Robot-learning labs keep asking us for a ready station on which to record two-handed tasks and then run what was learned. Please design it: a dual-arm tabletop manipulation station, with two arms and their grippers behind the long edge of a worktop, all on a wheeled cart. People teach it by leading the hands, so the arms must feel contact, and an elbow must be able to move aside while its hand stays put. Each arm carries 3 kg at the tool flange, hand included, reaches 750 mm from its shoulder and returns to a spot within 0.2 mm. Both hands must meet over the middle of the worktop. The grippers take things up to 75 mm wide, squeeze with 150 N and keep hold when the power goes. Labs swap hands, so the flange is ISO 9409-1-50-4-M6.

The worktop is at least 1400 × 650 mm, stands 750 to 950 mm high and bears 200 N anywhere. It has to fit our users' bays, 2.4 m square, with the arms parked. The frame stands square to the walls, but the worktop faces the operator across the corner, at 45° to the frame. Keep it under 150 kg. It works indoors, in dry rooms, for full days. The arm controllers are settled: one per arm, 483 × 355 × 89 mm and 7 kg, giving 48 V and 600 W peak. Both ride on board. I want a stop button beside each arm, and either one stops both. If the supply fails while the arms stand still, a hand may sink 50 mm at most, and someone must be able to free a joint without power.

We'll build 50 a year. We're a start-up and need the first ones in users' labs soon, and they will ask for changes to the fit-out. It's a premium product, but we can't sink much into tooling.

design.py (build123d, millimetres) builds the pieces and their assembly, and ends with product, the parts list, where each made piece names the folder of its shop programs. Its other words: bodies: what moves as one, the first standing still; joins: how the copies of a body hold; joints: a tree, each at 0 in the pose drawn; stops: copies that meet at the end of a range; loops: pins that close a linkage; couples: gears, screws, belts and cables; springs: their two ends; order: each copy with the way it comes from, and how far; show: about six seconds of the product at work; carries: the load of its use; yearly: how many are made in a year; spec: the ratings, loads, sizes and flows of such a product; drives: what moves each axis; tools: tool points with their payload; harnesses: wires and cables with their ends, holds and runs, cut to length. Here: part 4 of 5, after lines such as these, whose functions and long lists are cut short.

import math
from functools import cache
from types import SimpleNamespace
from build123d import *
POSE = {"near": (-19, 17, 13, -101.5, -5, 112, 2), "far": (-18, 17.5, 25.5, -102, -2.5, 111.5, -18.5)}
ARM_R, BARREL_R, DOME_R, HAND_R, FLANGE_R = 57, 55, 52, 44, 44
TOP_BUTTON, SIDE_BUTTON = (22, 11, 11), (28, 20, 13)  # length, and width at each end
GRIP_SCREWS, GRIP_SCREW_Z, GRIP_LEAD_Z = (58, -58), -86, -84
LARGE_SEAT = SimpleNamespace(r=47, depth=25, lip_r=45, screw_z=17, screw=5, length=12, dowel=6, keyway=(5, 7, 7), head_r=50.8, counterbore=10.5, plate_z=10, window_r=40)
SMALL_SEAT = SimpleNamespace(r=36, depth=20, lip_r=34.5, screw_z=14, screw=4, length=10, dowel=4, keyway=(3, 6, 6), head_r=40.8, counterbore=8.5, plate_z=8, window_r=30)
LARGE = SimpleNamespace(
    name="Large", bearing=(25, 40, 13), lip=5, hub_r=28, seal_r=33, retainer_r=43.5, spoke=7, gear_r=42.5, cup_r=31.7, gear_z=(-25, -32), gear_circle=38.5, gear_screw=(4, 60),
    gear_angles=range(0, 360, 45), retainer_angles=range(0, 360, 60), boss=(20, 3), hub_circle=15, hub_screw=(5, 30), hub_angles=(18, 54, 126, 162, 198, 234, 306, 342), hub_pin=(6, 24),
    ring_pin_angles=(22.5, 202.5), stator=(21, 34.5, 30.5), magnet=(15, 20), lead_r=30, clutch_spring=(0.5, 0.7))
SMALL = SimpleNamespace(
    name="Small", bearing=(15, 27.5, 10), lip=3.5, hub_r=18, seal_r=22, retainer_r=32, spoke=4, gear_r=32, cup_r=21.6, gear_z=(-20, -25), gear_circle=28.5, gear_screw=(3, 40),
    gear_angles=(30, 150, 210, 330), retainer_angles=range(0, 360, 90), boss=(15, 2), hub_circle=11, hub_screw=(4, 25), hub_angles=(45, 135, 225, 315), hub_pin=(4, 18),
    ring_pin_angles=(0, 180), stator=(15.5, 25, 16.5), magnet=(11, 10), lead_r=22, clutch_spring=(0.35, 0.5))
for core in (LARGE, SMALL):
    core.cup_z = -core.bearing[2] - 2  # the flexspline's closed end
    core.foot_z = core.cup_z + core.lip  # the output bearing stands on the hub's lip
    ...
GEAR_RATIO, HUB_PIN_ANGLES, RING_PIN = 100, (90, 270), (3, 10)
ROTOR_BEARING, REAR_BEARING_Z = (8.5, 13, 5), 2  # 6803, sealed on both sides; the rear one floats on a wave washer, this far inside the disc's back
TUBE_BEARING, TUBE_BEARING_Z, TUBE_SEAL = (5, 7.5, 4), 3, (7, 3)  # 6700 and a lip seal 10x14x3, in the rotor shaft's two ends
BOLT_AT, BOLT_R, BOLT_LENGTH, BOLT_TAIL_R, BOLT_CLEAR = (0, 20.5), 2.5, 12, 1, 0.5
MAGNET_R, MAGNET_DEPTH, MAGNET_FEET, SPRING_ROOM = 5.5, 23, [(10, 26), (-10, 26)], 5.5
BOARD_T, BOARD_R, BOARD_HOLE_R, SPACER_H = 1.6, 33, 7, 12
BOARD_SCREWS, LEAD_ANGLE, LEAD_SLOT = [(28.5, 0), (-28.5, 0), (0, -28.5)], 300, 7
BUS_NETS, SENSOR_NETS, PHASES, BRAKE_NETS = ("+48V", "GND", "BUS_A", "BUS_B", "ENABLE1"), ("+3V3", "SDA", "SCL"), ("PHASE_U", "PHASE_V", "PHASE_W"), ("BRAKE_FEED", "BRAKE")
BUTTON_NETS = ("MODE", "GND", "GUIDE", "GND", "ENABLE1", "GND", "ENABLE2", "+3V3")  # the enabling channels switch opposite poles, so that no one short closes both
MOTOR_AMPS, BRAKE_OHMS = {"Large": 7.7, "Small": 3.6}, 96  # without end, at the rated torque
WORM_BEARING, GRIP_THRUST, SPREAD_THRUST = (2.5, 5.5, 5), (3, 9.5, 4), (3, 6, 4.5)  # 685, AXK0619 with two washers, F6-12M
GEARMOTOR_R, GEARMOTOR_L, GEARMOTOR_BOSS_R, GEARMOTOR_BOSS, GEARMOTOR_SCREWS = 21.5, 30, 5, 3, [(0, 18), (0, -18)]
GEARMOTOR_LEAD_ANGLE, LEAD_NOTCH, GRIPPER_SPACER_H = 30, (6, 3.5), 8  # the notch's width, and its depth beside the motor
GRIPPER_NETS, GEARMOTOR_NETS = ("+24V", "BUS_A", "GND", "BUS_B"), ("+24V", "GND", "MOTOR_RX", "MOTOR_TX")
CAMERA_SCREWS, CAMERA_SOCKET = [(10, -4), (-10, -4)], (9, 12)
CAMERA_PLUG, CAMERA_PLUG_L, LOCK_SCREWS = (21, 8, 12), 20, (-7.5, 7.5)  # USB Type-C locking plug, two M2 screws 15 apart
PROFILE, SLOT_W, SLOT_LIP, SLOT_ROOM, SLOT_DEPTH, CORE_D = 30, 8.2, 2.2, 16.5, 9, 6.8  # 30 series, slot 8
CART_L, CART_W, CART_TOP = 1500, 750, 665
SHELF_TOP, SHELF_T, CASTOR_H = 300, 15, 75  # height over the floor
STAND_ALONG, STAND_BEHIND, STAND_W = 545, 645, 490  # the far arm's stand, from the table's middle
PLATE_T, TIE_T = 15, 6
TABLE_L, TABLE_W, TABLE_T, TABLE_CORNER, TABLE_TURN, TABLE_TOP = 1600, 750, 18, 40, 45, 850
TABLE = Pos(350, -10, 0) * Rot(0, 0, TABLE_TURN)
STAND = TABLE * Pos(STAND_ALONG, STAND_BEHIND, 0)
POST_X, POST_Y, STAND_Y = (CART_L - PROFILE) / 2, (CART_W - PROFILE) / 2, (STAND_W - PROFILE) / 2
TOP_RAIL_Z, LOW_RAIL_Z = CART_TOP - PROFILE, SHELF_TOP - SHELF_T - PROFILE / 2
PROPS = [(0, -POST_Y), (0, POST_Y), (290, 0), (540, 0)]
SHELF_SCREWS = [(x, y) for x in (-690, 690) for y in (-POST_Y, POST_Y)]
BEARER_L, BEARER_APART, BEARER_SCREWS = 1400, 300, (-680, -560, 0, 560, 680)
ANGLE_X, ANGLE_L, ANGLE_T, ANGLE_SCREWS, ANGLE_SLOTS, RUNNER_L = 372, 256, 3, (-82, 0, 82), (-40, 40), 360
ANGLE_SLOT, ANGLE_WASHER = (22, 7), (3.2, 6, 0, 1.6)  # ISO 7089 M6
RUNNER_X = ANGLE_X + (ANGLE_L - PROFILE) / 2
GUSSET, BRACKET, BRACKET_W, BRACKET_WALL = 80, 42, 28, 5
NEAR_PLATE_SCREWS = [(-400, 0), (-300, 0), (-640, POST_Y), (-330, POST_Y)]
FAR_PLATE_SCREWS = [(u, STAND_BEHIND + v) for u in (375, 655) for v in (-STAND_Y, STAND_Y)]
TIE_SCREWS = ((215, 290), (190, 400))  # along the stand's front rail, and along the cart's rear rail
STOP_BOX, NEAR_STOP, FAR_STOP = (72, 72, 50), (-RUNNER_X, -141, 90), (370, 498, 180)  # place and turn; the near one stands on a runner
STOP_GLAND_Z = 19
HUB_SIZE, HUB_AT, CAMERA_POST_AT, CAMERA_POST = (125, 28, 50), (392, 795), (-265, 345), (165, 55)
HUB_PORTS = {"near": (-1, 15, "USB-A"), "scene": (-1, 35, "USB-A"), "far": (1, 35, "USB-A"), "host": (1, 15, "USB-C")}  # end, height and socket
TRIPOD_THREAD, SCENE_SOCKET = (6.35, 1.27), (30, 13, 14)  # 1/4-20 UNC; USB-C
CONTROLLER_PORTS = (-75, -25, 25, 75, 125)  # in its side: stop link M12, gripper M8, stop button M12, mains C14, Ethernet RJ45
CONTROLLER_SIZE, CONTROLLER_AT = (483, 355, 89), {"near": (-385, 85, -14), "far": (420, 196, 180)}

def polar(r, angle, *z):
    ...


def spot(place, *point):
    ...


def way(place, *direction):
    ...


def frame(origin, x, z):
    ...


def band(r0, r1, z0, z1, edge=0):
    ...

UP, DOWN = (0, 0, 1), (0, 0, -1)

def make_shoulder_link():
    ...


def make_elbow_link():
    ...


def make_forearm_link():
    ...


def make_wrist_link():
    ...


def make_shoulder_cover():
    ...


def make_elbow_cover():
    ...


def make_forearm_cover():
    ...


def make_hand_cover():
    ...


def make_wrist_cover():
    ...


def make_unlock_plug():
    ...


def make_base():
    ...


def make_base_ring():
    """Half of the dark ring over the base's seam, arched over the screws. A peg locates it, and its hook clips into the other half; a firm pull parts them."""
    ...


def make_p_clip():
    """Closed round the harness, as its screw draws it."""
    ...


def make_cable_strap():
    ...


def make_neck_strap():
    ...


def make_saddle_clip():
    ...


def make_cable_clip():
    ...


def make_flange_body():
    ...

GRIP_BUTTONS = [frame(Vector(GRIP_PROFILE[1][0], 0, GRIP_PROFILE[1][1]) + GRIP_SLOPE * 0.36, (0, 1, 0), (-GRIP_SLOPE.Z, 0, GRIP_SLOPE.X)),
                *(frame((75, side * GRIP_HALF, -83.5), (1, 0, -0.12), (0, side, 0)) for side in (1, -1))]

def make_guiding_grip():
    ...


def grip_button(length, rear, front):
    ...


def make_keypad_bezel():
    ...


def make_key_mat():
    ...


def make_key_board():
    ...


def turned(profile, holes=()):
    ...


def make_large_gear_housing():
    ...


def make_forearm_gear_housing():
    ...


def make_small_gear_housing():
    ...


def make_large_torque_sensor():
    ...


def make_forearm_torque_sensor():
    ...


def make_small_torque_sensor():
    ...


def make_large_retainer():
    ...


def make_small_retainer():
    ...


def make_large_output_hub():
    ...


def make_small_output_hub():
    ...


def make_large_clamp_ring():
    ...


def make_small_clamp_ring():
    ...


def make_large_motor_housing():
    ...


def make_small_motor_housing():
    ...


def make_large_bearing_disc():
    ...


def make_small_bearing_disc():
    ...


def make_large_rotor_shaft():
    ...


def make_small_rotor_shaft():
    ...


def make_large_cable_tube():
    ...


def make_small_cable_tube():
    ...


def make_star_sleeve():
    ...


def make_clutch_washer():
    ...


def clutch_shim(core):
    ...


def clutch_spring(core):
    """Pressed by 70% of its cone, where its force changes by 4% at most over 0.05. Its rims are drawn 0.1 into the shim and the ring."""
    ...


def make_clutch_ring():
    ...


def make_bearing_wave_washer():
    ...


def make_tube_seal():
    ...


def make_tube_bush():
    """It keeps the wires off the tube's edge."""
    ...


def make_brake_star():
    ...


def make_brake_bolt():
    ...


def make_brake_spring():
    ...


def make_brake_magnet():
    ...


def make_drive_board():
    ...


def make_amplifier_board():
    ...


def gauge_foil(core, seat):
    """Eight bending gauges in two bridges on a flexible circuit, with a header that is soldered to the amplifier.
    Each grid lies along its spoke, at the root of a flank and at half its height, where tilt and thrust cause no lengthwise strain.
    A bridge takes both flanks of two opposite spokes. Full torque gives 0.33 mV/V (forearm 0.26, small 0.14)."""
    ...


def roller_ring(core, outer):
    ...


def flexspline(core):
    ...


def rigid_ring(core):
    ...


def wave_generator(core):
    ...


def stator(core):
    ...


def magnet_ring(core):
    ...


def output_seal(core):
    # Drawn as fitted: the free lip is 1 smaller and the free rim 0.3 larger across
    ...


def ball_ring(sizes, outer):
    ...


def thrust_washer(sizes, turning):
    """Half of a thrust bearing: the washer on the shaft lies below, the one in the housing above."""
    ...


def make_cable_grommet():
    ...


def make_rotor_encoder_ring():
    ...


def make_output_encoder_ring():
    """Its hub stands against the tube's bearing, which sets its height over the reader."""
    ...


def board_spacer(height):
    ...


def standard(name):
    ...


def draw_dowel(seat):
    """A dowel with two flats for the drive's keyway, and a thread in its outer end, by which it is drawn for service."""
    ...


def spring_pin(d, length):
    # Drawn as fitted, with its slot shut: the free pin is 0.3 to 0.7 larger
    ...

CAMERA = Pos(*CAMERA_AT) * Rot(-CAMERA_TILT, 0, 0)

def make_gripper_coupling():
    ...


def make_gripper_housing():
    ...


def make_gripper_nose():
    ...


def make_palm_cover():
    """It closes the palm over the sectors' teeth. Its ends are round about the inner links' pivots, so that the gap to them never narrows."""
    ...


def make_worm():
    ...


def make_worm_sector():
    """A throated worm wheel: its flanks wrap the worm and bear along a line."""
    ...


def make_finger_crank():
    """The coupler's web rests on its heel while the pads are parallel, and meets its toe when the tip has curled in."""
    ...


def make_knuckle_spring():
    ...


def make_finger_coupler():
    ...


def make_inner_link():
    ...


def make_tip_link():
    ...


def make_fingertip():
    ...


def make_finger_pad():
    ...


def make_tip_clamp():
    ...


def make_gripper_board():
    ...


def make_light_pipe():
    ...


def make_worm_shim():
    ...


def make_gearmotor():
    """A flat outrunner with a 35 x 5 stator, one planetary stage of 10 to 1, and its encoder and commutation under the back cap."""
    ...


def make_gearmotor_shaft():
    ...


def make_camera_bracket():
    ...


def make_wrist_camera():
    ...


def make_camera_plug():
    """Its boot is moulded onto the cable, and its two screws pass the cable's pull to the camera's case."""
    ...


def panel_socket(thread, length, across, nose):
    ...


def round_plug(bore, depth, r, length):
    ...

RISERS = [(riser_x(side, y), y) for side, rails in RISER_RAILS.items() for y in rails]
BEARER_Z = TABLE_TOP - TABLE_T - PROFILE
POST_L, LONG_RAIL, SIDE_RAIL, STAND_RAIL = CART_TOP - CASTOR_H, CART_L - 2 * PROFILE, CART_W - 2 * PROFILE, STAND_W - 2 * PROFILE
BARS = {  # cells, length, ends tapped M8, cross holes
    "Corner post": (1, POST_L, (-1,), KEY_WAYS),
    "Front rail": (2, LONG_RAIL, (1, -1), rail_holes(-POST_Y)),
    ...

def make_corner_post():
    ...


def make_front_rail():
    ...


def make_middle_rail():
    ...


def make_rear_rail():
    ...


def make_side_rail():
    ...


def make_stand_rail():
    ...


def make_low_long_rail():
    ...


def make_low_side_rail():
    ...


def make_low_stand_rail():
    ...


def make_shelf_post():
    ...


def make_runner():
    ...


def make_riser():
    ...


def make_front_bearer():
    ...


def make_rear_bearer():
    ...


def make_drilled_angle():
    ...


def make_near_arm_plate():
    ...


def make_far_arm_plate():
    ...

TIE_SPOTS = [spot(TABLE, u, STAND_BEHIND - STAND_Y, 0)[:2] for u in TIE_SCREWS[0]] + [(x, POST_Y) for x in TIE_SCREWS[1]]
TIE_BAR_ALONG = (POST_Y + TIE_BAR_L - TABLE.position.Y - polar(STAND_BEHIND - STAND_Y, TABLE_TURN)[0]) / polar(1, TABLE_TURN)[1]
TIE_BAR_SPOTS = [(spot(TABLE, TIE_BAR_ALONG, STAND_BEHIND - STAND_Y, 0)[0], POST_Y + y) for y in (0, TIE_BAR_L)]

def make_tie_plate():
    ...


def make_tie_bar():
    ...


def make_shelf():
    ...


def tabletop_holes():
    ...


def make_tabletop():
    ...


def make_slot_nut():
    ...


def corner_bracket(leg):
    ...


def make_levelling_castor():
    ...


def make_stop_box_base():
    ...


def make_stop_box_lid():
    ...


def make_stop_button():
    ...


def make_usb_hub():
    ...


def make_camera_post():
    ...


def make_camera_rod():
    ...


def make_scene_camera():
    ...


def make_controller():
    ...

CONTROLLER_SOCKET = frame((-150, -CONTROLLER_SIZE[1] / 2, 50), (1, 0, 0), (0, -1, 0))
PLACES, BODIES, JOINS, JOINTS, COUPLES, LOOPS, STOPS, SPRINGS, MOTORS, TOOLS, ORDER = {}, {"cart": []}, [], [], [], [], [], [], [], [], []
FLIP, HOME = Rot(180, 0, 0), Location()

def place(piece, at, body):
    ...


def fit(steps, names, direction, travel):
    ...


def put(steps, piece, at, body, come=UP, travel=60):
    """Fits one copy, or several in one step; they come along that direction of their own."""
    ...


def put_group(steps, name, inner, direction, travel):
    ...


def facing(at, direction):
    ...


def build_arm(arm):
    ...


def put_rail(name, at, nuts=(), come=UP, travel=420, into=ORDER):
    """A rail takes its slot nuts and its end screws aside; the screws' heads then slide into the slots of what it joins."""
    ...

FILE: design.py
def build_cart():
    across, upright, corners = Rot(0, 0, 90), Rot(0, -90, 0), [(a, b) for a in (-1, 1) for b in (-1, 1)]
    on_top = lambda spots, y: [Pos(x, y, CART_TOP) for x, at in spots if at == y]
    gussets = {(a, b): frame((a * LONG_RAIL / 2, b * SIDE_RAIL / 2, CART_TOP - PROFILE / 2), (-a, 0, 0) if a == b else (0, -b, 0), UP) for a, b in corners}
    long_face = lambda a, b: frame((a * (LONG_RAIL / 2 - GUSSET + 14), b * SIDE_RAIL / 2, CART_TOP - PROFILE / 2), (1, 0, 0), (0, -b, 0))
    side_face = lambda a, b: frame((a * LONG_RAIL / 2, b * (SIDE_RAIL / 2 - GUSSET + 14), CART_TOP - PROFILE / 2), (0, 1, 0), (-a, 0, 0))
    under = [frame((a * (LONG_RAIL / 2 - BRACKET + 14), -POST_Y, CART_TOP - 2 * PROFILE), (1, 0, 0), DOWN) for a in (-1, 1)]
    beside = [frame((a * LONG_RAIL / 2, -POST_Y, CART_TOP - 2 * PROFILE - BRACKET + 14), UP, (-a, 0, 0)) for a in (-1, 1)]

    feet = [Pos(a * POST_X, b * POST_Y) for a, b in corners] + [STAND * Pos(a * POST_Y, b * STAND_Y) for a, b in corners]
    put(ORDER, "Levelling castor", [at * Pos(0, 0, CASTOR_H) for at in feet], "cart")
    put(ORDER, "Corner post", [at * Pos(0, 0, CASTOR_H + POST_L / 2) * upright for at in feet], "cart", (1, 0, 0))
    for side in (-1, 1):
        put_rail("Low long rail", Pos(0, side * POST_Y, LOW_RAIL_Z), [Pos(x, y, SHELF_TOP - SHELF_T) for x, y in SHELF_SCREWS if y * side > 0])
        put_rail("Low side rail", Pos(side * POST_X, 0, LOW_RAIL_Z) * across)
        put_rail("Low side rail", STAND * Pos(0, side * STAND_Y, LOW_RAIL_Z))
        put_rail("Low stand rail", STAND * Pos(side * POST_Y, 0, LOW_RAIL_Z) * across)
    deck = []
    shelf = put(deck, "Shelf", Pos(0, 0, SHELF_TOP - SHELF_T), "cart")
    put(deck, "Shelf post", [Pos(*xy, SHELF_TOP + BARS["Shelf post"][1] / 2) * upright for xy in PROPS], "cart", (1, 0, 0))
    put(deck, "Screw ISO7380 M8x30", [Pos(*xy, SHELF_TOP - SHELF_T + 5) * FLIP for xy in PROPS], "cart")
    put_group(ORDER, "shelf", deck, UP, 400)
    put(ORDER, "Screw ISO7380 M6x20", [Pos(*xy, SHELF_TOP) for xy in SHELF_SCREWS], "cart")
    controllers = {arm: Pos(x, y, SHELF_TOP) * Rot(0, 0, turn) for arm, (x, y, turn) in CONTROLLER_AT.items()}
    controllers = {arm: (put(ORDER, "Controller", at, "cart", travel=400), at) for arm, at in controllers.items()}
    JOINS.extend([name, shelf, "rests"] for name, _ in controllers.values())
    put(ORDER, "Slot nut", beside, "cart", (1, 0, 0), 120)

    ties = [STAND * Pos(u - STAND_ALONG, -STAND_Y, CART_TOP) for u in (*TIE_SCREWS[0], TIE_BAR_ALONG)]
    far_screws = {side: [TABLE * Pos(u, v, CART_TOP) for u, v in FAR_PLATE_SCREWS if (v - STAND_BEHIND) * side > 0] for side in (-1, 1)}
    runners, angle_screws, middle = [(a * RUNNER_X, 0) for a in (-1, 1)], [(a * ANGLE_X + x, -POST_Y) for a in (-1, 1) for x in ANGLE_SCREWS], []
    put_rail("Middle rail", Pos(0, 0, TOP_RAIL_Z), on_top(NEAR_PLATE_SCREWS + runners, 0), into=middle)
    for a in (-1, 1):
        put_rail("Side rail", Pos(a * POST_X, 0, TOP_RAIL_Z) * across, come=(1, 0, 0), into=middle)
    for b in (-1, 1):
        put(middle, "Slot nut", [side_face(a, b) for a in (-1, 1)], "cart", (b, 0, 0), 100)
    put_group(ORDER, "cart middle", middle, UP, 100)
    put_rail("Front rail", Pos(0, -POST_Y, TOP_RAIL_Z), on_top(angle_screws, -POST_Y) + [long_face(a, -1) for a in (-1, 1)] + under)
    put_rail("Rear rail", Pos(0, POST_Y, TOP_RAIL_Z), on_top(NEAR_PLATE_SCREWS + TIE_SPOTS + TIE_BAR_SPOTS, POST_Y) + [long_face(a, 1) for a in (-1, 1)])
    for side in (-1, 1):
        put_rail("Side rail", STAND * Pos(0, side * STAND_Y, TOP_RAIL_Z), far_screws[side] + ties * (side < 0))
        put_rail("Stand rail", STAND * Pos(side * POST_Y, 0, TOP_RAIL_Z) * across)
    put(ORDER, "Screw ISO4762 M8x70", [Pos(*xy, CART_TOP - SLOT_DEPTH) for xy in PROPS], "cart", travel=90)
    put(ORDER, "Gusset", list(gussets.values()), "cart")
    for a in (-1, 1):
        put(ORDER, "Corner bracket", frame((a * LONG_RAIL / 2, -POST_Y, CART_TOP - 2 * PROFILE), (1, 0, 0) if a < 0 else DOWN, (0, 1, 0)), "cart", DOWN)
    for face in [one(*corner) for corner in corners for one in (long_face, side_face)] + under + beside:
        put(ORDER, "Screw ISO7380 M6x12", face * Pos(0, 0, BRACKET_WALL), "cart", travel=40)
    put(ORDER, "Tie plate", Pos(0, 0, CART_TOP), "cart")
    put(ORDER, "Tie bar", Pos(*TIE_BAR_SPOTS[0], CART_TOP), "cart")
    put(ORDER, "Screw ISO7380 M6x12", [Pos(*xy, CART_TOP + TIE_T) for xy in TIE_SPOTS + TIE_BAR_SPOTS], "cart")
    put(ORDER, "Drilled angle", [Pos(a * ANGLE_X, -POST_Y, CART_TOP) for a in (-1, 1)], "cart")
    put(ORDER, "Washer ISO7089 M6", [Pos(*xy, CART_TOP + ANGLE_T) for xy in angle_screws], "cart")
    put(ORDER, "Screw ISO7380 M6x12", [Pos(*xy, CART_TOP + ANGLE_T + ANGLE_WASHER[3]) for xy in angle_screws], "cart")
    put(ORDER, "Runner", [Pos(x, (PROFILE - RUNNER_L) / 2, CART_TOP + PROFILE / 2) * across for x, _ in runners], "cart")
    put(ORDER, "Slot nut", Pos(*NEAR_STOP[:2], CART_TOP + PROFILE) * across, "cart", (1, 0, 0), 180)
    put(ORDER, "Screw ISO7380 M8x20", [facing((x, PROFILE / 2 - RUNNER_L - ANGLE_T, CART_TOP + PROFILE / 2), (0, -1, 0)) for x, _ in runners], "cart")
    put(ORDER, "Screw ISO4762 M6x28", [Pos(*xy, CART_TOP + PROFILE - SLOT_DEPTH) for xy in runners], "cart")
    put(ORDER, "Near arm plate", Pos(0, 0, CART_TOP), "cart")
    put(ORDER, "Far arm plate", TABLE * Pos(0, 0, CART_TOP), "cart")
    put(ORDER, "Screw ISO4762 M6x22", [Pos(0, 0, PLATE_T) * at for at in [Pos(*xy, CART_TOP) for xy in NEAR_PLATE_SCREWS] + far_screws[1] + far_screws[-1]], "cart")
    return controllers


def build_table():
    put(ORDER, "Riser", [Pos(*xy, CART_TOP + BARS["Riser"][1] / 2) * Rot(0, -90, 0) for xy in RISERS], "cart", (1, 0, 0))
    put(ORDER, "Screw ISO4762 M8x70", [Pos(*xy, CART_TOP - 2 * PROFILE + SLOT_DEPTH) * FLIP for xy in RISERS], "cart", travel=90)
    for side, name in ((-1, "Front bearer"), (1, "Rear bearer")):
        put(ORDER, name, TABLE * Pos(0, side * BEARER_APART / 2, BEARER_Z), "cart")
    put(ORDER, "Screw ISO4762 M8x70", [Pos(*xy, BEARER_Z + PROFILE - SLOT_DEPTH) for xy in RISERS], "cart")
    put(ORDER, "Tabletop", TABLE * Pos(0, 0, TABLE_TOP - TABLE_T), "cart", (0, -1, 0), 700)
    put(ORDER, "Screw TAPPING 4.8x63", [TABLE * Pos(*h["at"][:2], BEARER_Z - PROFILE + SLOT_DEPTH) * FLIP for h in tabletop_holes()], "cart", travel=75)


def build_stop(arm, at):
    body = f"{arm} stop button"
    base, lid, button = place("Stop box base", at, "cart"), place("Stop box lid", at, "cart"), place("Stop button", at * Pos(0, 0, STOP_BOX[2]), body)
    fit(ORDER, [base, lid, button], UP, 40)
    JOINTS.append({"name": body, "type": "slide", "on": "cart", "moves": body, "at": spot(at, 0, 0, STOP_BOX[2]), "axis": DOWN, "range": [0, 4], "holds_by": [button, lid]})
    return base, at


CONTROLLERS = build_cart()
ARMS = {arm: build_arm(arm) for arm in POSE}
DECK = CART_TOP + PLATE_T
STOP_BOXES = {"near": build_stop("near", Pos(*NEAR_STOP[:2], CART_TOP + PROFILE) * Rot(0, 0, NEAR_STOP[2])), "far": build_stop("far", TABLE * Pos(*FAR_STOP[:2], DECK) * Rot(0, 0, FAR_STOP[2]))}
HUB, SCENE_CAMERA = TABLE * Pos(*HUB_AT, DECK), Pos(*CAMERA_POST_AT, DECK + sum(CAMERA_POST)) * Rot(0, 0, TABLE_TURN)
put(ORDER, "USB hub", HUB, "cart")
fit(ORDER, [place("Camera post", Pos(*CAMERA_POST_AT, DECK), "cart"), place("Camera rod", Pos(*CAMERA_POST_AT, DECK + CAMERA_POST[0]), "cart")], UP, 40)
put(ORDER, "Scene camera", SCENE_CAMERA, "cart")
for name, arm in ARMS.items():
    arm.plugs = [put(ORDER, "Arm plug", at * Pos(0, 0, 3), "cart", travel=20) for at in (arm.socket_at, CONTROLLERS[name][1] * CONTROLLER_SOCKET)]
    arm.gripper.plug = put(ORDER, "Gripper plug", arm.gripper.socket_at * Pos(0, 0, 3), f"{name} link 7", travel=20)
build_table()


# ---------------------------------------------------------------- wiring
# Mains, fused and earthed, goes no further than the controllers. The arm cable's sixth core earths each base through its socket's shell.
# 48 V from each controller: arm cable, base socket, then from drive board to drive board through the hollow shafts, with the bus pair beside it.
#   An electronic fuse passes 6 A without end and 12.5 A for a second; the wire bears 8.8 A. The controller's brake chopper holds the rail under 53 V.
#   Each drive board makes 12 V and 3.3 V. It drives its motor (7.7 A, 9 A peak, on a 10 A plug) and its brake magnet (fused 0.75 A; 0.5 A for 0.1 s to pull in, chopped to a quarter to hold),
#   reads both encoder rings, and feeds and reads the amplifier.
#   It watches its heat and the rail. If the supply is lost or passes 56 V, it slows the motor by shorting its windings, in pulses that also feed the board when the supply is lost.
#   Below 30 degrees a second at the joint it drops the bolt, and the star's clutch slips until the joint stands.
#   The keypad with the status light hangs on the sixth amplifier, the guiding grip's buttons and enabling switch on the seventh, whose solder jumper ends the bus.
#   The enabling switch's first channel is a core of its own through every joint, past all chips, to a pulsed 24 V safety input of the controller. The second goes over the bus.
#   The controller enables only while both agree.
# 24 V, 4.2 A: the gripper's cable along the arm to its board, which feeds the gear motor (1.4 A, 4 A peak) and sets its travel and torque over a serial line.
# 5 V, 1.5 A from a USB-C port of the host computer through the hub: the three cameras.
# Ethernet from the host computer to each controller: set-points and joint state a thousand times a second, on one clock for both arms and grippers.
# Each stop button opens two 24 V channels at its controller, which repeats them on two safety outputs; the crossed link cable takes these to the other's link inputs, with 0 V on its fifth core.
#   Both arms then halt in stop category 1: the motors brake them, the bolts fall in at rest, and after 0.5 s the 48 V goes off.
# The fans are inside the controllers.
HARNESSES, ARM_AMPS, GRIPPER_AMPS, GRIPPER_PEAK_AMPS = [], 6, 1.4, 4
SUPPLY_WIRES = [["+48V", "a.1", "b.1", "AWG20 flex PTFE red", ARM_AMPS], ["GND", "a.2", "b.2", "AWG20 flex PTFE black", ARM_AMPS]]
COLOURS = ("brown", "white", "blue", "black", "grey", "pink", "violet", "orange")
LINK_WAYS = [  # from the base's socket or a joint's amplifier to the next drive, in the link's own frame: the points before, between and beyond its clips
    ([], [(-45, 4, 24), (-10, 10, 14)]),
    ([(10, 12, -118)], [], [(12, -106, -26), (4, -119, -4)]),
    ([(-18, -72, -6), (4, -80, -26)], []),
    ([(12, 22, -56), (45, 30, -55)], [(72, 88, -42), (76, 106, -8)]),
    ([(92, 68, -24), (76, 72, -46)], [(50, 34, -48), (26, 16, -30)]),
    ([], [], [(8, 121, -22)]),
    ([(8, -26, 23), (24, -16, 28)], [(56, -2, 45)]),
]
CUT = {  # free lengths
    "Large motor": 60, "Small motor": 66, "brake": 25, "Large shaft": (167, 60), "Forearm shaft": (146, 65), "Small shaft": (145, 60),
    "links": [(55, 145), (95, 65, 105), (95, 90), (105, 115), (85, 95), (65, 130, 70), (70, 50)], "keypad": 110, "grip": 85, "buttons": (65, 80, 80), "gripper supply": 25, "gripper motor": 36,
    "near arm cable": 1060, "near stop": 1230, "near mains": 775, "near hub": 775, "near supply": 725, "near arm": (570, 420, 310, 475, 730),
    "far arm cable": 1145, "far stop": 715, "far mains": 700, "far hub": 780, "far supply": 1010, "far arm": (540, 480, 310, 520, 790),
    "stop link": 590, "scene camera": 585, "host": 945, "near network": 670, "far network": 745,
}


def plugged(board, ref, **more):
    return {"board": board, "ref": ref, **more}


def end(on, by, at, point, out, row=None, **more):
    return {"on": on, "by": by, "at": spot(at, *point), "out": way(at, *out), **({"row": way(at, *row)} if row else {}), **more}


def led(at, *points):
    return [spot(at, *point) for point in points]


def gripped(by, at):
    return {"by": by, "at": spot(at, 0, 0, 0), "along": way(at, *UP)}


def strands(nets, size, amps=0.05):
    return [[net, f"a.{k}", f"b.{k}", f"{size} {COLOURS[k - 1]}", amps] for k, net in enumerate(nets, 1)]


def cable(kind, d, nets=(), amps=0.1, ends="ab", first_pin=1):
    cores = [[net, str(k), str(k), "green-yellow" if net == "PE" else COLOURS[k - first_pin], 0.05 if net in ("PE", *BUS_NETS[2:]) else amps] for k, net in enumerate(nets, first_pin)]
    return {"kind": kind, "d": d, "from": ends[0], "to": ends[1], **({"cores": cores} if nets else {"amps": amps})}


# PTFE cores 0.9 across, twisted and wrapped in tape, without a jacket
BUS_PAIR = cable("2x0.14 twisted pair robot cable", 2, BUS_NETS[2:4], first_pin=3)
LINK_WIRES = SUPPLY_WIRES + strands(BUS_NETS, "AWG26 flex PTFE")[4:]
# In the shafts, where the joint's twist is taken (1900 degrees a metre at most), all wires lie loose and are fine-stranded; the steel tube screens them.
SHAFT_WIRES = SUPPLY_WIRES + strands(BUS_NETS + SENSOR_NETS, "AWG26 flex PTFE")[2:]


def harness(name, a, b, length, points, cover=None, **more):
    via = ["a", length, *points, "b"]
    HARNESSES.append({"name": name, "ends": {"a": a, "b": b}, "runs": [{"via": via, "cover": cover} if cover else via], **more})


def wire_drive(joint, drive):
    core, board, at, large = drive.core, drive.board, drive.board_at, drive.core is LARGE
    winding = end(drive.stator, "lead", drive.at, polar(core.lead_r, LEAD_ANGLE, core.end_z + 2), polar(0 if large else 1, LEAD_ANGLE, -1), polar(1, LEAD_ANGLE + 90, 0), pitch=1.8 if large else 1.4)
    harness(f"{joint} motor", winding, plugged(board, "J3", fitted_in_place=True), CUT[f"{core.name} motor"], led(at, polar(30, -LEAD_ANGLE, -9), polar(30, -LEAD_ANGLE, 8), (10, 23, 21), (3, 18, 22)),
            wires=strands(PHASES[::-1], "AWG18 PTFE" if large else "AWG22 PTFE", MOTOR_AMPS[core.name]), after=drive.last)
    magnet = end(drive.magnet, "lead", drive.back, (BOLT_AT[0] + 3.8, BOLT_AT[1], -MAGNET_DEPTH), DOWN, (0, 1, 0), pitch=1.5)
    harness(f"{joint} brake", magnet, plugged(board, "J4"), CUT["brake"], led(at, (9, -19, 19)), wires=strands(BRAKE_NETS, "AWG28 PTFE", 0.125), after=drive.last)
    inside, beyond = CUT[f"{drive.kind} shaft"]
    through = [*led(at, (-9, -3, 23), (0, 0, 12), (0, 0, -5)), "grommet", beyond, *led(drive.amplifier_at, (8, -1, 13), (20, -10, 9))]
    harness(f"{joint} shaft", plugged(board, "J2"), plugged(drive.amplifier, "J1", fitted_in_place=True), inside, through,
            holds={"grommet": gripped(*drive.grommet)}, wires=SHAFT_WIRES, after=drive.last)


def wire_arm(name, arm):
    drives, hand = arm.drives, arm.gripper
    for k, drive in enumerate(drives, 1):
        wire_drive(f"{name} J{k}", drive)
    # Each section is plugged to its amplifier, the link is slipped over it, and its clips are screwed down before the next drive goes in. The other plug goes in through a hand hole.
    for k, at in enumerate([arm.frames[0]] + [at for _, at, _ in arm.links]):
        holds = {f"clip {n}": gripped(clip, eye) | {"after": screw} for n, (clip, eye, screw) in enumerate(arm.clips[k], 1)}
        first, *via, _ = [step for length, points, to in zip(CUT["links"][k], LINK_WAYS[k], [*holds, "b"]) for step in (length, *led(at, *points), to)]
        if k:
            ends = plugged(drives[k - 1].amplifier, "J2"), plugged(drives[k].board, "J1", after=arm.closed[k - 1])
        else:
            ends = end(arm.socket, "solder", arm.socket_at, (0, 0, -14), DOWN, (1, 0, 0), pitch=3), plugged(drives[0].board, "J1")
        harness(f"{name} link {k}" if k else f"{name} base", *ends, first, via, "braid", holds=holds, wires=LINK_WIRES, cables=[BUS_PAIR], after=[arm.socket, f"@{name} base", *arm.closed][k])
    harness(f"{name} keypad", plugged(drives[5].amplifier, "J3"), plugged(arm.key_board, "J1"), CUT["keypad"], led(arm.frames[6], (25, -14, 18), (48, -5, 40), (62, 0, 46)),
            cables=[cable("4x0.05 cable", 1.9, ("GND", *SENSOR_NETS), 0.05)], after=arm.closed[5])
    buttons = {f"button {k}": end(button, "solder", arm.grip_at * seat, (0, 0, -6), DOWN, (1, 0, 0), pitch=2.5) for k, (button, seat) in enumerate(zip(arm.buttons, GRIP_BUTTONS), 1)}
    HARNESSES.append({
        "name": f"{name} grip", "after": arm.closed[5], "ends": {"a": plugged(drives[6].amplifier, "J4"), **buttons},
        "holds": {"fork": {"at": spot(arm.grip_at, FLANGE_R + 4, 0, GRIP_LEAD_Z), "along": way(arm.grip_at, 1, 0, 0)}},
        "runs": [["a", CUT["grip"], *led(arm.grip_at, (10, 0, -90), (30, 0, GRIP_LEAD_Z)), "fork"], *(["fork", length, button] for button, length in zip(buttons, CUT["buttons"]))],
        "wires": [[net, f"a.{k + 1}", f"button {lug}", f"AWG30 PTFE {COLOURS[k]}", 0.01] for k, (net, lug) in enumerate(zip(BUTTON_NETS, ("1.1", "1.2", "2.1", "2.2", "3.1", "3.2", "3.3", "3.4")))]})
    harness(f"{name} gripper supply", end(hand.socket, "lead", hand.socket_at, (0, 0, -5), DOWN, (0, 1, 0), pitch=1.2), plugged(hand.board, "J1", fitted_in_place=True), CUT["gripper supply"], led(hand.at, (-26, 1, 16), (-26, 7, 13)),
            wires=strands(GRIPPER_NETS, "AWG24 PTFE", GRIPPER_AMPS), after=hand.socket)
    harness(f"{name} gripper motor", end(hand.motor, "lead", hand.floor, polar(GEARMOTOR_R, GEARMOTOR_LEAD_ANGLE, 5 - GEARMOTOR_L), polar(1, GEARMOTOR_LEAD_ANGLE, 0), polar(1, GEARMOTOR_LEAD_ANGLE + 90, 0), pitch=1.1),
            plugged(hand.board, "J2"), CUT["gripper motor"], led(hand.at, (28, 8, 15), (27, -4, 13)), wires=strands(GEARMOTOR_NETS, "AWG24 PTFE", GRIPPER_AMPS), after=hand.socket)


def port(name, k, by):
    """One of the sockets in a controller's side."""
    return end(CONTROLLERS[name][0], by, CONTROLLERS[name][1], (CONTROLLER_SIZE[0] / 2, CONTROLLER_PORTS[k], CONTROLLER_SIZE[2] / 2), (1, 0, 0), (0, 1, 0))


def hub_port(name):
    side, z, socket = HUB_PORTS[name]
    return end("USB hub-1", socket, HUB, (side * HUB_SIZE[0] / 2, 0, z), (side, 0, 0), (0, 1, 0))


def dress_arm(name, arm, hub, to_hub, to_controller):
    """The gripper's and the camera's cable, outside the arm."""
    hand, spans = arm.gripper, (("gripper", "neck", 6), ("camera", "neck", 6), ("neck", "elbow", 5), ("elbow", "upper arm", 3), ("upper arm", "plate", 0))
    HARNESSES.append({
        "name": f"{name} outside",
        "ends": {"gripper": end(hand.socket, "M8 4", hand.socket_at, (0, 0, 33), UP, drawn=hand.plug), "camera": end(arm.camera, "USB-C", hand.at * CAMERA, (*CAMERA_SOCKET, -CAMERA_PLUG_L), DOWN, (1, 0, 0), drawn=arm.camera_plug),
                 "hub": hub, "supply": port(name, 1, "M8 4")},
        "holds": {hold: gripped(*eye) for hold, eye in arm.eyes.items()},
        "runs": [*([a, length, *led(arm.frames[k], *points), b] for (a, b, k), length, points in zip(spans, CUT[f"{name} arm"], CABLE_LOOPS[name])),
                 ["plate", CUT[f"{name} hub"], *to_hub, "hub"], ["plate", CUT[f"{name} supply"], *to_controller, "supply"]],
        "cables": [cable("4x0.25 screened robot cable", 5.3, GRIPPER_NETS, GRIPPER_AMPS, ("supply", "gripper")), cable("black USB robot cable with a screw-locked plug", 4.5, amps=0.3, ends=("hub", "camera"))]})


CABLE_LOOPS = {  # the gripper's and the camera's cable at the wrist; both along the forearm, past the elbow and down to the plate
    "near": ([(-60, 25, -135), (-150, 85, -135), (-140, 165, -110), (-55, 185, -70), (-25, 145, -35)], [(95, 115, -100), (30, 175, -125), (-15, 205, -85), (-20, 165, -30)], [(70, 140, -150), (80, 115, -215)],
             [(160, 62, 5), (125, 80, -52), (50, 110, -70), (-65, 125, -55), (-60, 75, -95)], [(-30, 110, 400), (-90, 180, 290), (-10, 165, 150), (80, 145, 80), (50, 132, 20)]),
    "far": ([(190, 45, -125), (160, 130, -150), (80, 205, -135), (0, 200, -70), (-30, 150, -20)], [(50, -70, -125), (-8, -40, -135), (-35, 50, -95), (-30, 150, -85), (-25, 160, -30)], [(50, 165, -150), (60, 140, -215)],
            [(150, 90, 35), (80, 140, 20), (20, 120, -30), (25, 65, -95)], [(92, 35, 390), (75, 70, 280), (0, 150, 190), (-90, 200, 110), (-60, 150, 25)]),
}
STATION_WAYS = {  # arm cable, stop cable, mains cord, network cable
    "near": ([(-615, -200, 335), (-690, -245, 325), (-745, -170, 340), (-705, -40, 420), (-699, 55, 560), (-699, 90, 660), (-660, 180, 722), (-570, 218, 715)],
             [(-530, 60, 692), (-545, 180, 687), (-420, 300, 684), (-240, 280, 686), (-130, 230, 600), (-20, 110, 420)], [(20, 130, 330), (-60, 330, 330), (-60, 430, 280)], [(-55, 170, 335), (-90, 330, 330), (-90, 430, 280)]),
    "far": ([(575, 540, 350), *led(TABLE, (690, 480, 380), (750, 680, 560), (715, 790, 690), (610, 835, 705))],
            [*led(TABLE, (250, 530, 580)), (60, 400, 420), (50, 220, 360)], [(50, 150, 330), (60, 330, 330), (60, 430, 280)], [(100, 90, 330), (95, 170, 308), (95, 330, 315), (95, 420, 280)]),
}
STOP_NETS = ("STOP1_OUT", "STOP1_IN", "STOP2_OUT", "STOP2_IN")
LINK_NETS = ("LINK1_OUT", "LINK1_IN", "LINK2_OUT", "LINK2_IN", "LINK_0V")
LINK_CORES = [[f"{LINK_NETS[a - 1]}>{LINK_NETS[b - 1]}", str(a), str(b), COLOURS[a - 1], 0.1] for a, b in ((1, 2), (2, 1), (3, 4), (4, 3))] + [[LINK_NETS[4], "5", "5", COLOURS[4], 0.2]]

for name, arm in ARMS.items():
    wire_arm(name, arm)
    (controller, at), (to_arm, to_stop, to_mains, to_host) = CONTROLLERS[name], STATION_WAYS[name]
    harness(f"{name} arm cable", end(controller, "M23 6", at * CONTROLLER_SOCKET, (0, 0, 73), UP, drawn=arm.plugs[1]), end(arm.socket, "M23 6", arm.socket_at, (0, 0, 73), UP, drawn=arm.plugs[0]),
            CUT[f"{name} arm cable"], to_arm, cables=[cable("6x1.0 screened cable", 9, (*BUS_NETS, "PE"), ARM_AMPS)])
    harness(f"{name} stop", end(STOP_BOXES[name][0], "lead", STOP_BOXES[name][1], (STOP_BOX[0] / 2 + 16, 0, STOP_GLAND_Z), (1, 0, 0)), port(name, 2, "M12 4"), CUT[f"{name} stop"], to_stop, cables=[cable("4x0.34 cable", 5, STOP_NETS)])
    harness(f"{name} mains", port(name, 3, "C13"), {"by": "open", "at": (to_mains[-1][0], 480, 4), "out": (0, -1, 0)}, CUT[f"{name} mains"], to_mains, cables=[cable("3x1.0 mains cord", 6.8, amps=6)])
    harness(f"{name} network", port(name, 4, "RJ45"), {"by": "open", "at": (to_host[-1][0], 480, 4), "out": (0, -1, 0)}, CUT[f"{name} network"], to_host, cables=[cable("black Cat6 cable", 5.8)])
dress_arm("near", ARMS["near"], hub_port("near"), [(-300, 235, 690), (-170, 320, 690), (-120, 500, 680), (-70, 680, 690)], [(-300, 220, 695), (-220, 230, 695), (-150, 180, 645), (-60, 60, 480), (-40, -10, 380)])
dress_arm("far", ARMS["far"], hub_port("far"), led(TABLE, (700, 370, 690), (760, 450, 690), (720, 650, 690), (600, 780, 715)), [*led(TABLE, (640, 340, 670), (520, 300, 560)), (250, 330, 470), (90, 300, 420), (75, 240, 365)])
harness("stop link", port("near", 0, "M12 5"), port("far", 0, "M12 5"), CUT["stop link"], [(-30, -70, 325), (20, 60, 305), (10, 230, 320)], cables=[cable("5x0.34 cable", 5.6, LINK_NETS) | {"cores": LINK_CORES}])
harness("scene camera", end("Scene camera-1", "USB-C", SCENE_CAMERA, SCENE_SOCKET, (0, 1, 0), (1, 0, 0)), hub_port("scene"), CUT["scene camera"], [(-275, 440, 860), (-180, 560, 730), (-70, 690, 715)], cables=[cable("black USB cable", 4.5, amps=0.4)])
harness("host", hub_port("host"), {"by": "open", "at": spot(TABLE, 440, 1040, 3), "out": way(TABLE, 0, -1, 0)}, CUT["host"], led(TABLE, (500, 825, 688), (450, 880, 684), (440, 965, 670), (440, 985, 300)), cables=[cable("black USB cable", 4.5, amps=1)])


def copies(piece, name):
    return [at * piece for at in PLACES[name]]


if __name__ == "__main__":
    assembly = Compound(children=[
        *copies(make_levelling_castor(), "Levelling castor"),  # Levelling castor
        *copies(make_corner_post(), "Corner post"),  # Corner post
        *copies(make_low_long_rail(), "Low long rail"),  # Low long rail
        *copies(make_slot_nut(), "Slot nut"),  # Slot nut
        *copies(make_low_side_rail(), "Low side rail"),  # Low side rail
        *copies(make_low_stand_rail(), "Low stand rail"),  # Low stand rail
        *copies(make_shelf(), "Shelf"),  # Shelf
        *copies(make_shelf_post(), "Shelf post"),  # Shelf post
        *copies(make_controller(), "Controller"),  # Controller
        *copies(make_middle_rail(), "Middle rail"),  # Middle rail
        *copies(make_side_rail(), "Side rail"),  # Side rail
        *copies(make_front_rail(), "Front rail"),  # Front rail
        *copies(make_rear_rail(), "Rear rail"),  # Rear rail
        *copies(make_stand_rail(), "Stand rail"),  # Stand rail
        *copies(corner_bracket(GUSSET), "Gusset"),  # Gusset
        *copies(corner_bracket(BRACKET), "Corner bracket"),  # Corner bracket
        *copies(make_tie_plate(), "Tie plate"),  # Tie plate
        *copies(make_tie_bar(), "Tie bar"),  # Tie bar
        *copies(make_drilled_angle(), "Drilled angle"),  # Drilled angle
        *copies(make_runner(), "Runner"),  # Runner
        *copies(make_near_arm_plate(), "Near arm plate"),  # Near arm plate
        *copies(make_far_arm_plate(), "Far arm plate"),  # Far arm plate
        *copies(make_large_gear_housing(), "Large gear housing"),  # Large gear housing
        *copies(roller_ring(LARGE, True), "Large output bearing outer ring"),  # Large output bearing outer ring
        *copies(roller_ring(LARGE, False), "Large output bearing inner ring"),  # Large output bearing inner ring
        *copies(make_large_retainer(), "Large retainer"),  # Large retainer
        *copies(output_seal(LARGE), "Large output seal"),  # Large output seal
        *copies(make_large_output_hub(), "Large output hub"),  # Large output hub
        *copies(make_large_torque_sensor(), "Large torque sensor"),  # Large torque sensor
        *copies(flexspline(LARGE), "Large flexspline"),  # Large flexspline
        *copies(make_large_clamp_ring(), "Large clamp ring"),  # Large clamp ring
        *copies(rigid_ring(LARGE), "Large rigid ring"),  # Large rigid ring
        *copies(spring_pin(*LARGE.hub_pin), "Spring pin 6x24"),  # Spring pin 6x24
        *copies(spring_pin(*SMALL.hub_pin), "Spring pin 4x18"),  # Spring pin 4x18
        *copies(spring_pin(*RING_PIN), "Spring pin 3x10"),  # Spring pin 3x10
        *copies(make_large_motor_housing(), "Large motor housing"),  # Large motor housing
        *copies(ball_ring(ROTOR_BEARING, True), "Rotor bearing outer ring"),  # Rotor bearing outer ring
        *copies(ball_ring(ROTOR_BEARING, False), "Rotor bearing inner ring"),  # Rotor bearing inner ring
        *copies(stator(LARGE), "Large stator"),  # Large stator
        *copies(make_large_rotor_shaft(), "Large rotor shaft"),  # Large rotor shaft
        *copies(magnet_ring(LARGE), "Large rotor magnets"),  # Large rotor magnets
        *copies(wave_generator(LARGE), "Large wave generator"),  # Large wave generator
        *copies(make_large_bearing_disc(), "Large bearing disc"),  # Large bearing disc
        *copies(make_star_sleeve(), "Star sleeve"),  # Star sleeve
        *copies(make_brake_star(), "Brake star"),  # Brake star
        *copies(make_clutch_washer(), "Clutch washer"),  # Clutch washer
        *copies(clutch_shim(LARGE), "Large clutch shim"),  # Large clutch shim
        *copies(clutch_shim(SMALL), "Small clutch shim"),  # Small clutch shim
        *copies(clutch_spring(LARGE), "Large clutch disc spring"),  # Large clutch disc spring
        *copies(clutch_spring(SMALL), "Small clutch disc spring"),  # Small clutch disc spring
        *copies(make_clutch_ring(), "Clutch retaining ring"),  # Clutch retaining ring
        *copies(make_bearing_wave_washer(), "Bearing wave washer"),  # Bearing wave washer
        *copies(ball_ring(TUBE_BEARING, True), "Tube bearing outer ring"),  # Tube bearing outer ring
        *copies(ball_ring(TUBE_BEARING, False), "Tube bearing inner ring"),  # Tube bearing inner ring
        *copies(make_tube_seal(), "Tube seal"),  # Tube seal
        *copies(make_tube_bush(), "Tube bush"),  # Tube bush
        *copies(make_rotor_encoder_ring(), "Rotor encoder ring"),  # Rotor encoder ring
        *copies(make_large_cable_tube(), "Large cable tube"),  # Large cable tube
        *copies(make_cable_grommet(), "Cable grommet"),  # Cable grommet
        *copies(make_output_encoder_ring(), "Output encoder ring"),  # Output encoder ring
        *copies(make_brake_magnet(), "Brake magnet"),  # Brake magnet
        *copies(make_brake_spring(), "Brake spring"),  # Brake spring
        *copies(make_brake_bolt(), "Brake bolt"),  # Brake bolt
        *copies(board_spacer(SPACER_H), "Board spacer"),  # Board spacer
        *copies(make_drive_board(), "Drive board"),  # Drive board
        *copies(gauge_foil(LARGE, LARGE_SEAT), "Large gauge foil"),  # Large gauge foil
        *copies(make_amplifier_board(), "Amplifier board"),  # Amplifier board
        *copies(make_forearm_gear_housing(), "Forearm gear housing"),  # Forearm gear housing
        *copies(roller_ring(SMALL, True), "Small output bearing outer ring"),  # Small output bearing outer ring
        *copies(roller_ring(SMALL, False), "Small output bearing inner ring"),  # Small output bearing inner ring
        *copies(make_small_retainer(), "Small retainer"),  # Small retainer
        *copies(output_seal(SMALL), "Small output seal"),  # Small output seal
        *copies(make_small_output_hub(), "Small output hub"),  # Small output hub
        *copies(make_forearm_torque_sensor(), "Forearm torque sensor"),  # Forearm torque sensor
        *copies(flexspline(SMALL), "Small flexspline"),  # Small flexspline
        *copies(make_small_clamp_ring(), "Small clamp ring"),  # Small clamp ring
        *copies(rigid_ring(SMALL), "Small rigid ring"),  # Small rigid ring
        *copies(make_small_motor_housing(), "Small motor housing"),  # Small motor housing
        *copies(stator(SMALL), "Small stator"),  # Small stator
        *copies(make_small_rotor_shaft(), "Small rotor shaft"),  # Small rotor shaft
        *copies(magnet_ring(SMALL), "Small rotor magnets"),  # Small rotor magnets
        *copies(wave_generator(SMALL), "Small wave generator"),  # Small wave generator
        *copies(make_small_bearing_disc(), "Small bearing disc"),  # Small bearing disc
        *copies(make_small_cable_tube(), "Small cable tube"),  # Small cable tube
        *copies(gauge_foil(SMALL, LARGE_SEAT), "Forearm gauge foil"),  # Forearm gauge foil
        *copies(gauge_foil(SMALL, SMALL_SEAT), "Small gauge foil"),  # Small gauge foil
        *copies(make_small_gear_housing(), "Small gear housing"),  # Small gear housing
        *copies(make_small_torque_sensor(), "Small torque sensor"),  # Small torque sensor
        *copies(make_base(), "Base"),  # Base
        *copies(panel_socket(20, 14, 25, 15), "Base socket"),  # Base socket
        *copies(make_shoulder_link(), "Shoulder link"),  # Shoulder link
        *copies(make_shoulder_cover(), "Shoulder cover"),  # Shoulder cover
        *copies(make_elbow_link(), "Elbow link"),  # Elbow link
        *copies(make_elbow_cover(), "Elbow cover"),  # Elbow cover
        *copies(make_forearm_link(), "Forearm link"),  # Forearm link
        *copies(make_forearm_cover(), "Forearm cover"),  # Forearm cover
        *copies(make_hand_cover(), "Hand cover"),  # Hand cover
        *copies(make_wrist_link(), "Wrist link"),  # Wrist link
        *copies(make_wrist_cover(), "Wrist cover"),  # Wrist cover
        *copies(make_unlock_plug(), "Unlock plug"),  # Unlock plug
        *copies(make_unlock_plug(), "Blanking plug"),  # Blanking plug
        *copies(make_p_clip(), "P-clip"),  # P-clip
        *copies(draw_dowel(LARGE_SEAT), "Draw dowel 6x10"),  # Draw dowel 6x10
        *copies(draw_dowel(SMALL_SEAT), "Draw dowel 4x10"),  # Draw dowel 4x10
        *copies(make_base_ring(), "Base ring"),  # Base ring
        *copies(make_cable_strap(), "Cable strap"),  # Cable strap
        *copies(make_neck_strap(), "Neck strap"),  # Neck strap
        *copies(make_saddle_clip(), "Saddle clip"),  # Saddle clip
        *copies(make_cable_clip(), "Cable clip"),  # Cable clip
        *copies(make_keypad_bezel(), "Keypad bezel"),  # Keypad bezel
        *copies(make_key_mat(), "Key mat"),  # Key mat
        *copies(make_key_board(), "Key board"),  # Key board
        *copies(make_flange_body(), "Flange body"),  # Flange body
        *copies(make_guiding_grip(), "Guiding grip"),  # Guiding grip
        *copies(grip_button(*TOP_BUTTON), "Top button"),  # Top button
        *copies(grip_button(*SIDE_BUTTON), "Side button"),  # Side button
        *copies(grip_button(*SIDE_BUTTON), "Enabling switch"),  # Enabling switch
        *copies(make_gripper_coupling(), "Gripper coupling"),  # Gripper coupling
        *copies(make_gripper_housing(), "Gripper housing"),  # Gripper housing
        *copies(make_gearmotor(), "Gearmotor"),  # Gearmotor
        *copies(make_gearmotor_shaft(), "Gearmotor shaft"),  # Gearmotor shaft
        *copies(thrust_washer(SPREAD_THRUST, False), "Lower thrust bearing housing washer"),  # Lower thrust bearing housing washer
        *copies(thrust_washer(SPREAD_THRUST, True), "Lower thrust bearing shaft washer"),  # Lower thrust bearing shaft washer
        *copies(make_worm(), "Worm"),  # Worm
        *copies(thrust_washer(GRIP_THRUST, False), "Upper thrust bearing housing washer"),  # Upper thrust bearing housing washer
        *copies(thrust_washer(GRIP_THRUST, True), "Upper thrust bearing shaft washer"),  # Upper thrust bearing shaft washer
        *copies(ball_ring(WORM_BEARING, True), "Worm bearing outer ring"),  # Worm bearing outer ring
        *copies(ball_ring(WORM_BEARING, False), "Worm bearing inner ring"),  # Worm bearing inner ring
        *copies(make_gripper_nose(), "Gripper nose"),  # Gripper nose
        *copies(make_palm_cover(), "Palm cover"),  # Palm cover
        *copies(board_spacer(GRIPPER_SPACER_H), "Gripper board spacer"),  # Gripper board spacer
        *copies(make_gripper_board(), "Gripper board"),  # Gripper board
        *copies(panel_socket(8, 5, 10, 10), "Gripper socket"),  # Gripper socket
        *copies(make_light_pipe(), "Light pipe"),  # Light pipe
        *copies(make_worm_shim(), "Worm shim"),  # Worm shim
        *copies(make_knuckle_spring(), "Knuckle spring"),  # Knuckle spring
        *copies(make_finger_crank(), "Finger crank"),  # Finger crank
        *copies(make_worm_sector(), "Worm sector"),  # Worm sector
        *copies(make_finger_coupler(), "Finger coupler"),  # Finger coupler
        *copies(make_inner_link(), "Inner link"),  # Inner link
        *copies(make_tip_link(), "Tip link"),  # Tip link
        *copies(make_fingertip(), "Fingertip"),  # Fingertip
        *copies(make_tip_clamp(), "Tip clamp"),  # Tip clamp
        *copies(make_finger_pad(), "Finger pad"),  # Finger pad
        *copies(make_camera_bracket(), "Camera bracket"),  # Camera bracket
        *copies(make_wrist_camera(), "Wrist camera"),  # Wrist camera
        *copies(make_camera_plug(), "Camera plug"),  # Camera plug
        *copies(make_stop_box_base(), "Stop box base"),  # Stop box base
        *copies(make_stop_box_lid(), "Stop box lid"),  # Stop box lid
        *copies(make_stop_button(), "Stop button"),  # Stop button
        *copies(make_usb_hub(), "USB hub"),  # USB hub
        *copies(make_camera_post(), "Camera post"),  # Camera post
        *copies(make_camera_rod(), "Camera rod"),  # Camera rod
        *copies(make_scene_camera(), "Scene camera"),  # Scene camera
        *copies(round_plug(11.5, 12, 14, 70), "Arm plug"),  # Arm plug
        *copies(round_plug(4, 7, 5.5, 30), "Gripper plug"),  # Gripper plug
        *copies(make_riser(), "Riser"),  # Riser
        *copies(make_front_bearer(), "Front bearer"),  # Front bearer
        *copies(make_rear_bearer(), "Rear bearer"),  # Rear bearer
        *copies(make_tabletop(), "Tabletop"),  # Tabletop
        *copies(standard("ISO7380 M8x20"), "Screw ISO7380 M8x20"),  # Screw ISO7380 M8x20
        *copies(standard("ISO7380 M8x30"), "Screw ISO7380 M8x30"),  # Screw ISO7380 M8x30
        *copies(standard("ISO7380 M6x20"), "Screw ISO7380 M6x20"),  # Screw ISO7380 M6x20
        *copies(standard("ISO4762 M8x70"), "Screw ISO4762 M8x70"),  # Screw ISO4762 M8x70
        *copies(standard("ISO7380 M6x12"), "Screw ISO7380 M6x12"),  # Screw ISO7380 M6x12
        *copies(turned(band(*ANGLE_WASHER)), "Washer ISO7089 M6"),  # Washer ISO7089 M6
        *copies(standard("ISO4762 M6x28"), "Screw ISO4762 M6x28"),  # Screw ISO4762 M6x28
        *copies(standard("ISO4762 M6x22"), "Screw ISO4762 M6x22"),  # Screw ISO4762 M6x22
        *copies(standard("ISO7380 M3x10"), "Screw ISO7380 M3x10"),  # Screw ISO7380 M3x10
        *copies(standard("ISO4762 M5x30"), "Screw ISO4762 M5x30"),  # Screw ISO4762 M5x30
        *copies(standard("ISO4762 M4x60"), "Screw ISO4762 M4x60"),  # Screw ISO4762 M4x60
        *copies(standard("ISO4762 M2.5x6"), "Screw ISO4762 M2.5x6"),  # Screw ISO4762 M2.5x6
        *copies(standard("ISO4762 M4x25"), "Screw ISO4762 M4x25"),  # Screw ISO4762 M4x25
        *copies(standard("ISO4762 M3x40"), "Screw ISO4762 M3x40"),  # Screw ISO4762 M3x40
        *copies(standard("ISO7380 M5x12"), "Screw ISO7380 M5x12"),  # Screw ISO7380 M5x12
        *copies(standard("ISO4762 M8x25"), "Screw ISO4762 M8x25"),  # Screw ISO4762 M8x25
        *copies(standard("ISO7380 M4x10"), "Screw ISO7380 M4x10"),  # Screw ISO7380 M4x10
        *copies(standard("TAPPING 2.2x6"), "Screw TAPPING 2.2x6"),  # Screw TAPPING 2.2x6
        *copies(standard("ISO2338 6x10"), "Pin ISO2338 6x10"),  # Pin ISO2338 6x10
        *copies(standard("ISO4762 M6x12"), "Screw ISO4762 M6x12"),  # Screw ISO4762 M6x12
        *copies(standard("TAPPING 2.9x13"), "Screw TAPPING 2.9x13"),  # Screw TAPPING 2.9x13
        *copies(standard("ISO4026 M4x5"), "Screw ISO4026 M4x5"),  # Screw ISO4026 M4x5
        *copies(standard("ISO4762 M3x12"), "Screw ISO4762 M3x12"),  # Screw ISO4762 M3x12
        *copies(standard("ISO2338 4x14"), "Pin ISO2338 4x14"),  # Pin ISO2338 4x14
        *copies(standard("ISO2338 4x26"), "Pin ISO2338 4x26"),  # Pin ISO2338 4x26
        *copies(standard("ISO2338 4x12"), "Pin ISO2338 4x12"),  # Pin ISO2338 4x12
        *copies(standard("ISO7380 M3x12"), "Screw ISO7380 M3x12"),  # Screw ISO7380 M3x12
        *copies(standard("ISO4762 M4x40"), "Screw ISO4762 M4x40"),  # Screw ISO4762 M4x40
        *copies(standard("ISO7380 M3x8"), "Screw ISO7380 M3x8"),  # Screw ISO7380 M3x8
        *copies(standard("ISO4762 M2x16"), "Screw ISO4762 M2x16"),  # Screw ISO4762 M2x16
        *copies(standard("ISO2338 3x8"), "Pin ISO2338 3x8"),  # Pin ISO2338 3x8
        *copies(standard("TAPPING 4.8x63"), "Screw TAPPING 4.8x63"),  # Screw TAPPING 4.8x63
    ])


def thread(male, d, pitch, start, end):
    return {"male": male, "d": d, "pitch": pitch, "from": start, "to": end}


def bought(name, grams, finish, material, *threads):
    return {"bought": name, "grams": grams, "finish": finish, "material": material, **({"threads": list(threads)} if threads else {})}


ALUMINIUM, WHITE, BLACK = "aluminium 6061-T6", "white paint", "black anodised"
SIZED = lambda *names: [f"{size} {name}" for name in names for size in ("Large", "Forearm", "Small") if f"{size} {name}" in PLACES]
MADE = [  # material, finish, pieces
    ("aluminium A356", WHITE, ["Base", "Shoulder link", "Elbow link", "Forearm link", "Wrist link"]),
    ("PC-ABS", WHITE, ["Shoulder cover", "Elbow cover"]),
    ("PA12", WHITE, ["Forearm cover", "Hand cover", "Wrist cover", "Guiding grip"]),
    ("PA12", "#1d2128 paint", ["Base ring", "Keypad bezel"]),
    ("silicone", "#44464c plastic", ["Key mat"]),
    ("PA12", "#9a9a98 plastic", ["Camera bracket"]),
    ("PA12", "black plastic", ["Palm cover"]),
    (ALUMINIUM, "aluminium", ["Flange body", "Tip clamp", "Tie plate", "Tie bar", *SIZED("gear housing", "retainer", "motor housing", "bearing disc")]),
    (ALUMINIUM, "#5c5c60 paint", ["Near arm plate", "Far arm plate"]),
    ("aluminium 7075-T6", "aluminium", SIZED("torque sensor", "output hub")),
    ("alloy steel 42CrMo4", "steel", ["Brake star", "Worm", *SIZED("rotor shaft", "clamp ring")]),  # toughened to 30 HRC as sold; the star is hardened
    ("spring steel", "steel", ["Brake spring", "Knuckle spring"]),
    ("stainless steel 304", "steel", SIZED("cable tube")),
    ("FR4", "green plastic", ["Drive board", "Amplifier board", "Key board", "Gripper board"]),
    (ALUMINIUM, BLACK, ["Gripper coupling", "Gripper housing", "Gripper nose"]),
    ("aluminium 7075-T6", BLACK, ["Finger crank", "Finger coupler", "Inner link", "Tip link", "Fingertip"]),
    ("phosphor bronze", "bronze", ["Worm sector", "Star sleeve", "Clutch washer"]),
    ("rubber NBR", "black rubber", ["Finger pad"]),
    ("aluminium 6063-T6", "aluminium", [*BARS, "Drilled angle"]),
    ("plywood", "#e2b468 oak", ["Tabletop"]),
    ("plywood", "light grey paint", ["Shelf"]),
]
PIECES = {name: {"folder": name.lower().replace(" ", "_"), "material": material, "finish": finish} for material, finish, names in MADE for name in names}
PIECES |= {name: {"bought": name.partition(" ")[2]} for name in PLACES if name.startswith(("Screw ", "Pin ", "Washer "))}
# The reducers have the gear maker's standard teeth and cups. At 400 and 300 sets a year it bores and drills ring, boss and cam (17 P6) to this drawing.
for size, gear, motor, bearing, seal, grams in (
        ("Large", "size 25, 100:1, short cup, flanges to drawing", "70x18, 48 V 1.25 Nm 9 A", "RB5013UU", "56x66x4", (45, 125, 70, 260, 80, 155, 115, 6)),
        ("Small", "size 17, 100:1, short cup, flanges to drawing", "50x08, 48 V 0.27 Nm 4.8 A", "RB3010UU", "36x44x4", (18, 60, 28, 66, 20, 72, 48, 3))):
    gear, motor, bearing = f"strain wave reducer set {gear}", f"frameless brushless motor {motor}", f"sealed crossed roller bearing {bearing}"
    units = (("flexspline", gear, "steel"), ("rigid ring", gear, "steel"), ("wave generator", gear, "steel"), ("stator", motor, "copper"), ("rotor magnets", motor, "blackened steel"),
             ("output bearing outer ring", bearing, "steel"), ("output bearing inner ring", bearing, "steel"), ("output seal", f"rotary lip seal {seal} NBR", "black rubber"))
    PIECES |= {f"{size} {part}": bought(unit, mass, finish, "rubber NBR" if "rubber" in finish else "steel") for (part, unit, finish), mass in zip(units, grams)}
PIECES |= {name: bought(f"{name.split()[0].lower()} strain gauge foil, eight linear grids of 1000 ohm in two full bending bridges, with header", 1, "#c8782a plastic", "copper") for name in SIZED("gauge foil")}
PIECES |= {f"Spring pin {d}x{length}": bought(f"slotted spring pin, heavy, ISO 8752 {d}x{length}", grams, "blackened steel", "spring steel") for (d, length), grams in ((LARGE.hub_pin, 3.4), (SMALL.hub_pin, 1.1), (RING_PIN, 0.35))}
PIECES |= {name: bought(f"hexagon spacer M2.5x{high} male-female", grams, "brass", "brass", thread(True, 2.5, 0.45, (0, 0, 0), (0, 0, -3.8)), thread(False, 2.5, 0.45, (0, 0, high), (0, 0, high - 6)))
           for name, high, grams in (("Board spacer", SPACER_H, 1.4), ("Gripper board spacer", GRIPPER_SPACER_H, 1))}
STOP_UNIT, CAMERA_STAND = "emergency stop box, latching, two opening contacts 24 V 2 A", "telescopic camera stand"
SOLENOID = f"solenoid actuator with locking bolt, {BRAKE_OHMS} ohm, 48 V, 1.5 W to hold, pulled in with 0.5 A for 0.1 s"
GEAR_MOTOR = "flat brushless planetary gear motor 43x30, 10:1, 24 V 1.4 A 0.46 Nm 530 rpm, 1.33 Nm at 4 A for 0.5 s, with encoder and driver"
NEEDLE_THRUST, BALL_THRUST = "needle thrust bearing AXK0619 with two washers AS0619", "ball thrust bearing F6-12M"
PIECES |= {
    "Rotor bearing outer ring": {"bought": "BEARING 6803"},
    "Rotor bearing inner ring": {"bought": "BEARING 6803"},
    "Tube bearing outer ring": bought("sealed ball bearing 6700-2RS, 10x15x4", 1.2, "steel", "steel"),
    "Tube bearing inner ring": bought("sealed ball bearing 6700-2RS, 10x15x4", 0.7, "steel", "steel"),
    "Tube seal": bought("rotary lip seal G 10x14x3 NBR", 0.5, "black rubber", "rubber NBR"),
    "Tube bush": bought("flanged nylon cable bush 7.5x9x5", 0.1, "white plastic", "PA6"),
    "Bearing wave washer": bought("bearing preload wave washer 22x25.5, 2 free, 30 N at 1", 0.3, "blackened steel", "spring steel") | {"flexible": True},
    "Large clutch disc spring": bought("disc spring 27.7x20.2x0.5, 1.2 free, 226 N at 0.7", 1.1, "steel", "spring steel") | {"flexible": True},
    "Small clutch disc spring": bought("disc spring 27.7x20.2x0.35, 0.85 free, 56 N at 0.5", 0.8, "blackened steel", "spring steel") | {"flexible": True},
    "Large clutch shim": bought("laminated shim ring 20x28x1 in layers of 0.05, peeled to about 0.6", 1.4, "steel", "steel"),
    "Small clutch shim": bought("laminated shim ring 20x28x1 in layers of 0.05, peeled to about 0.8", 1.9, "steel", "steel"),
    "Clutch retaining ring": bought("plain retaining ring (circlip) 20x1", 1.3, "steel", "spring steel") | {"flexible": True},
    "Draw dowel 6x10": bought("hardened dowel 6 m6 x 10 with flats 5 h6 and draw thread", 2, "steel", "steel"),
    "Draw dowel 4x10": bought("hardened dowel 4 m6 x 10 with flats 3 h6 and draw thread", 0.9, "steel", "steel"),
    "Unlock plug": bought("blanking plug for a 7 mm hole", 0.2, "#c8281e plastic", "TPE"),
    "Blanking plug": bought("white blanking plug for a 7 mm hole", 0.2, "white plastic", "TPE"),
    "P-clip": bought("nylon P-clip for 4.2 mm, M3", 0.3, "black plastic", "PA6"),
    "Camera plug": bought("moulded USB-C cable plug for two lock screws", 5, "black plastic", "PVC"),
    "Light pipe": bought("press-in light pipe 3 mm with a prism end", 0.1, "#e0301e plastic", "PC"),
    "Worm shim": bought("laminated shim ring 11x19x0.5", 0.7, "steel", "steel"),
    "Enabling switch": bought("three-position enabling switch with a tapered cap 28x20, two channels, with solder lugs", 3, "#3a3a3c plastic", "ABS"),
    "Worm bearing outer ring": {"bought": "BEARING 685"},
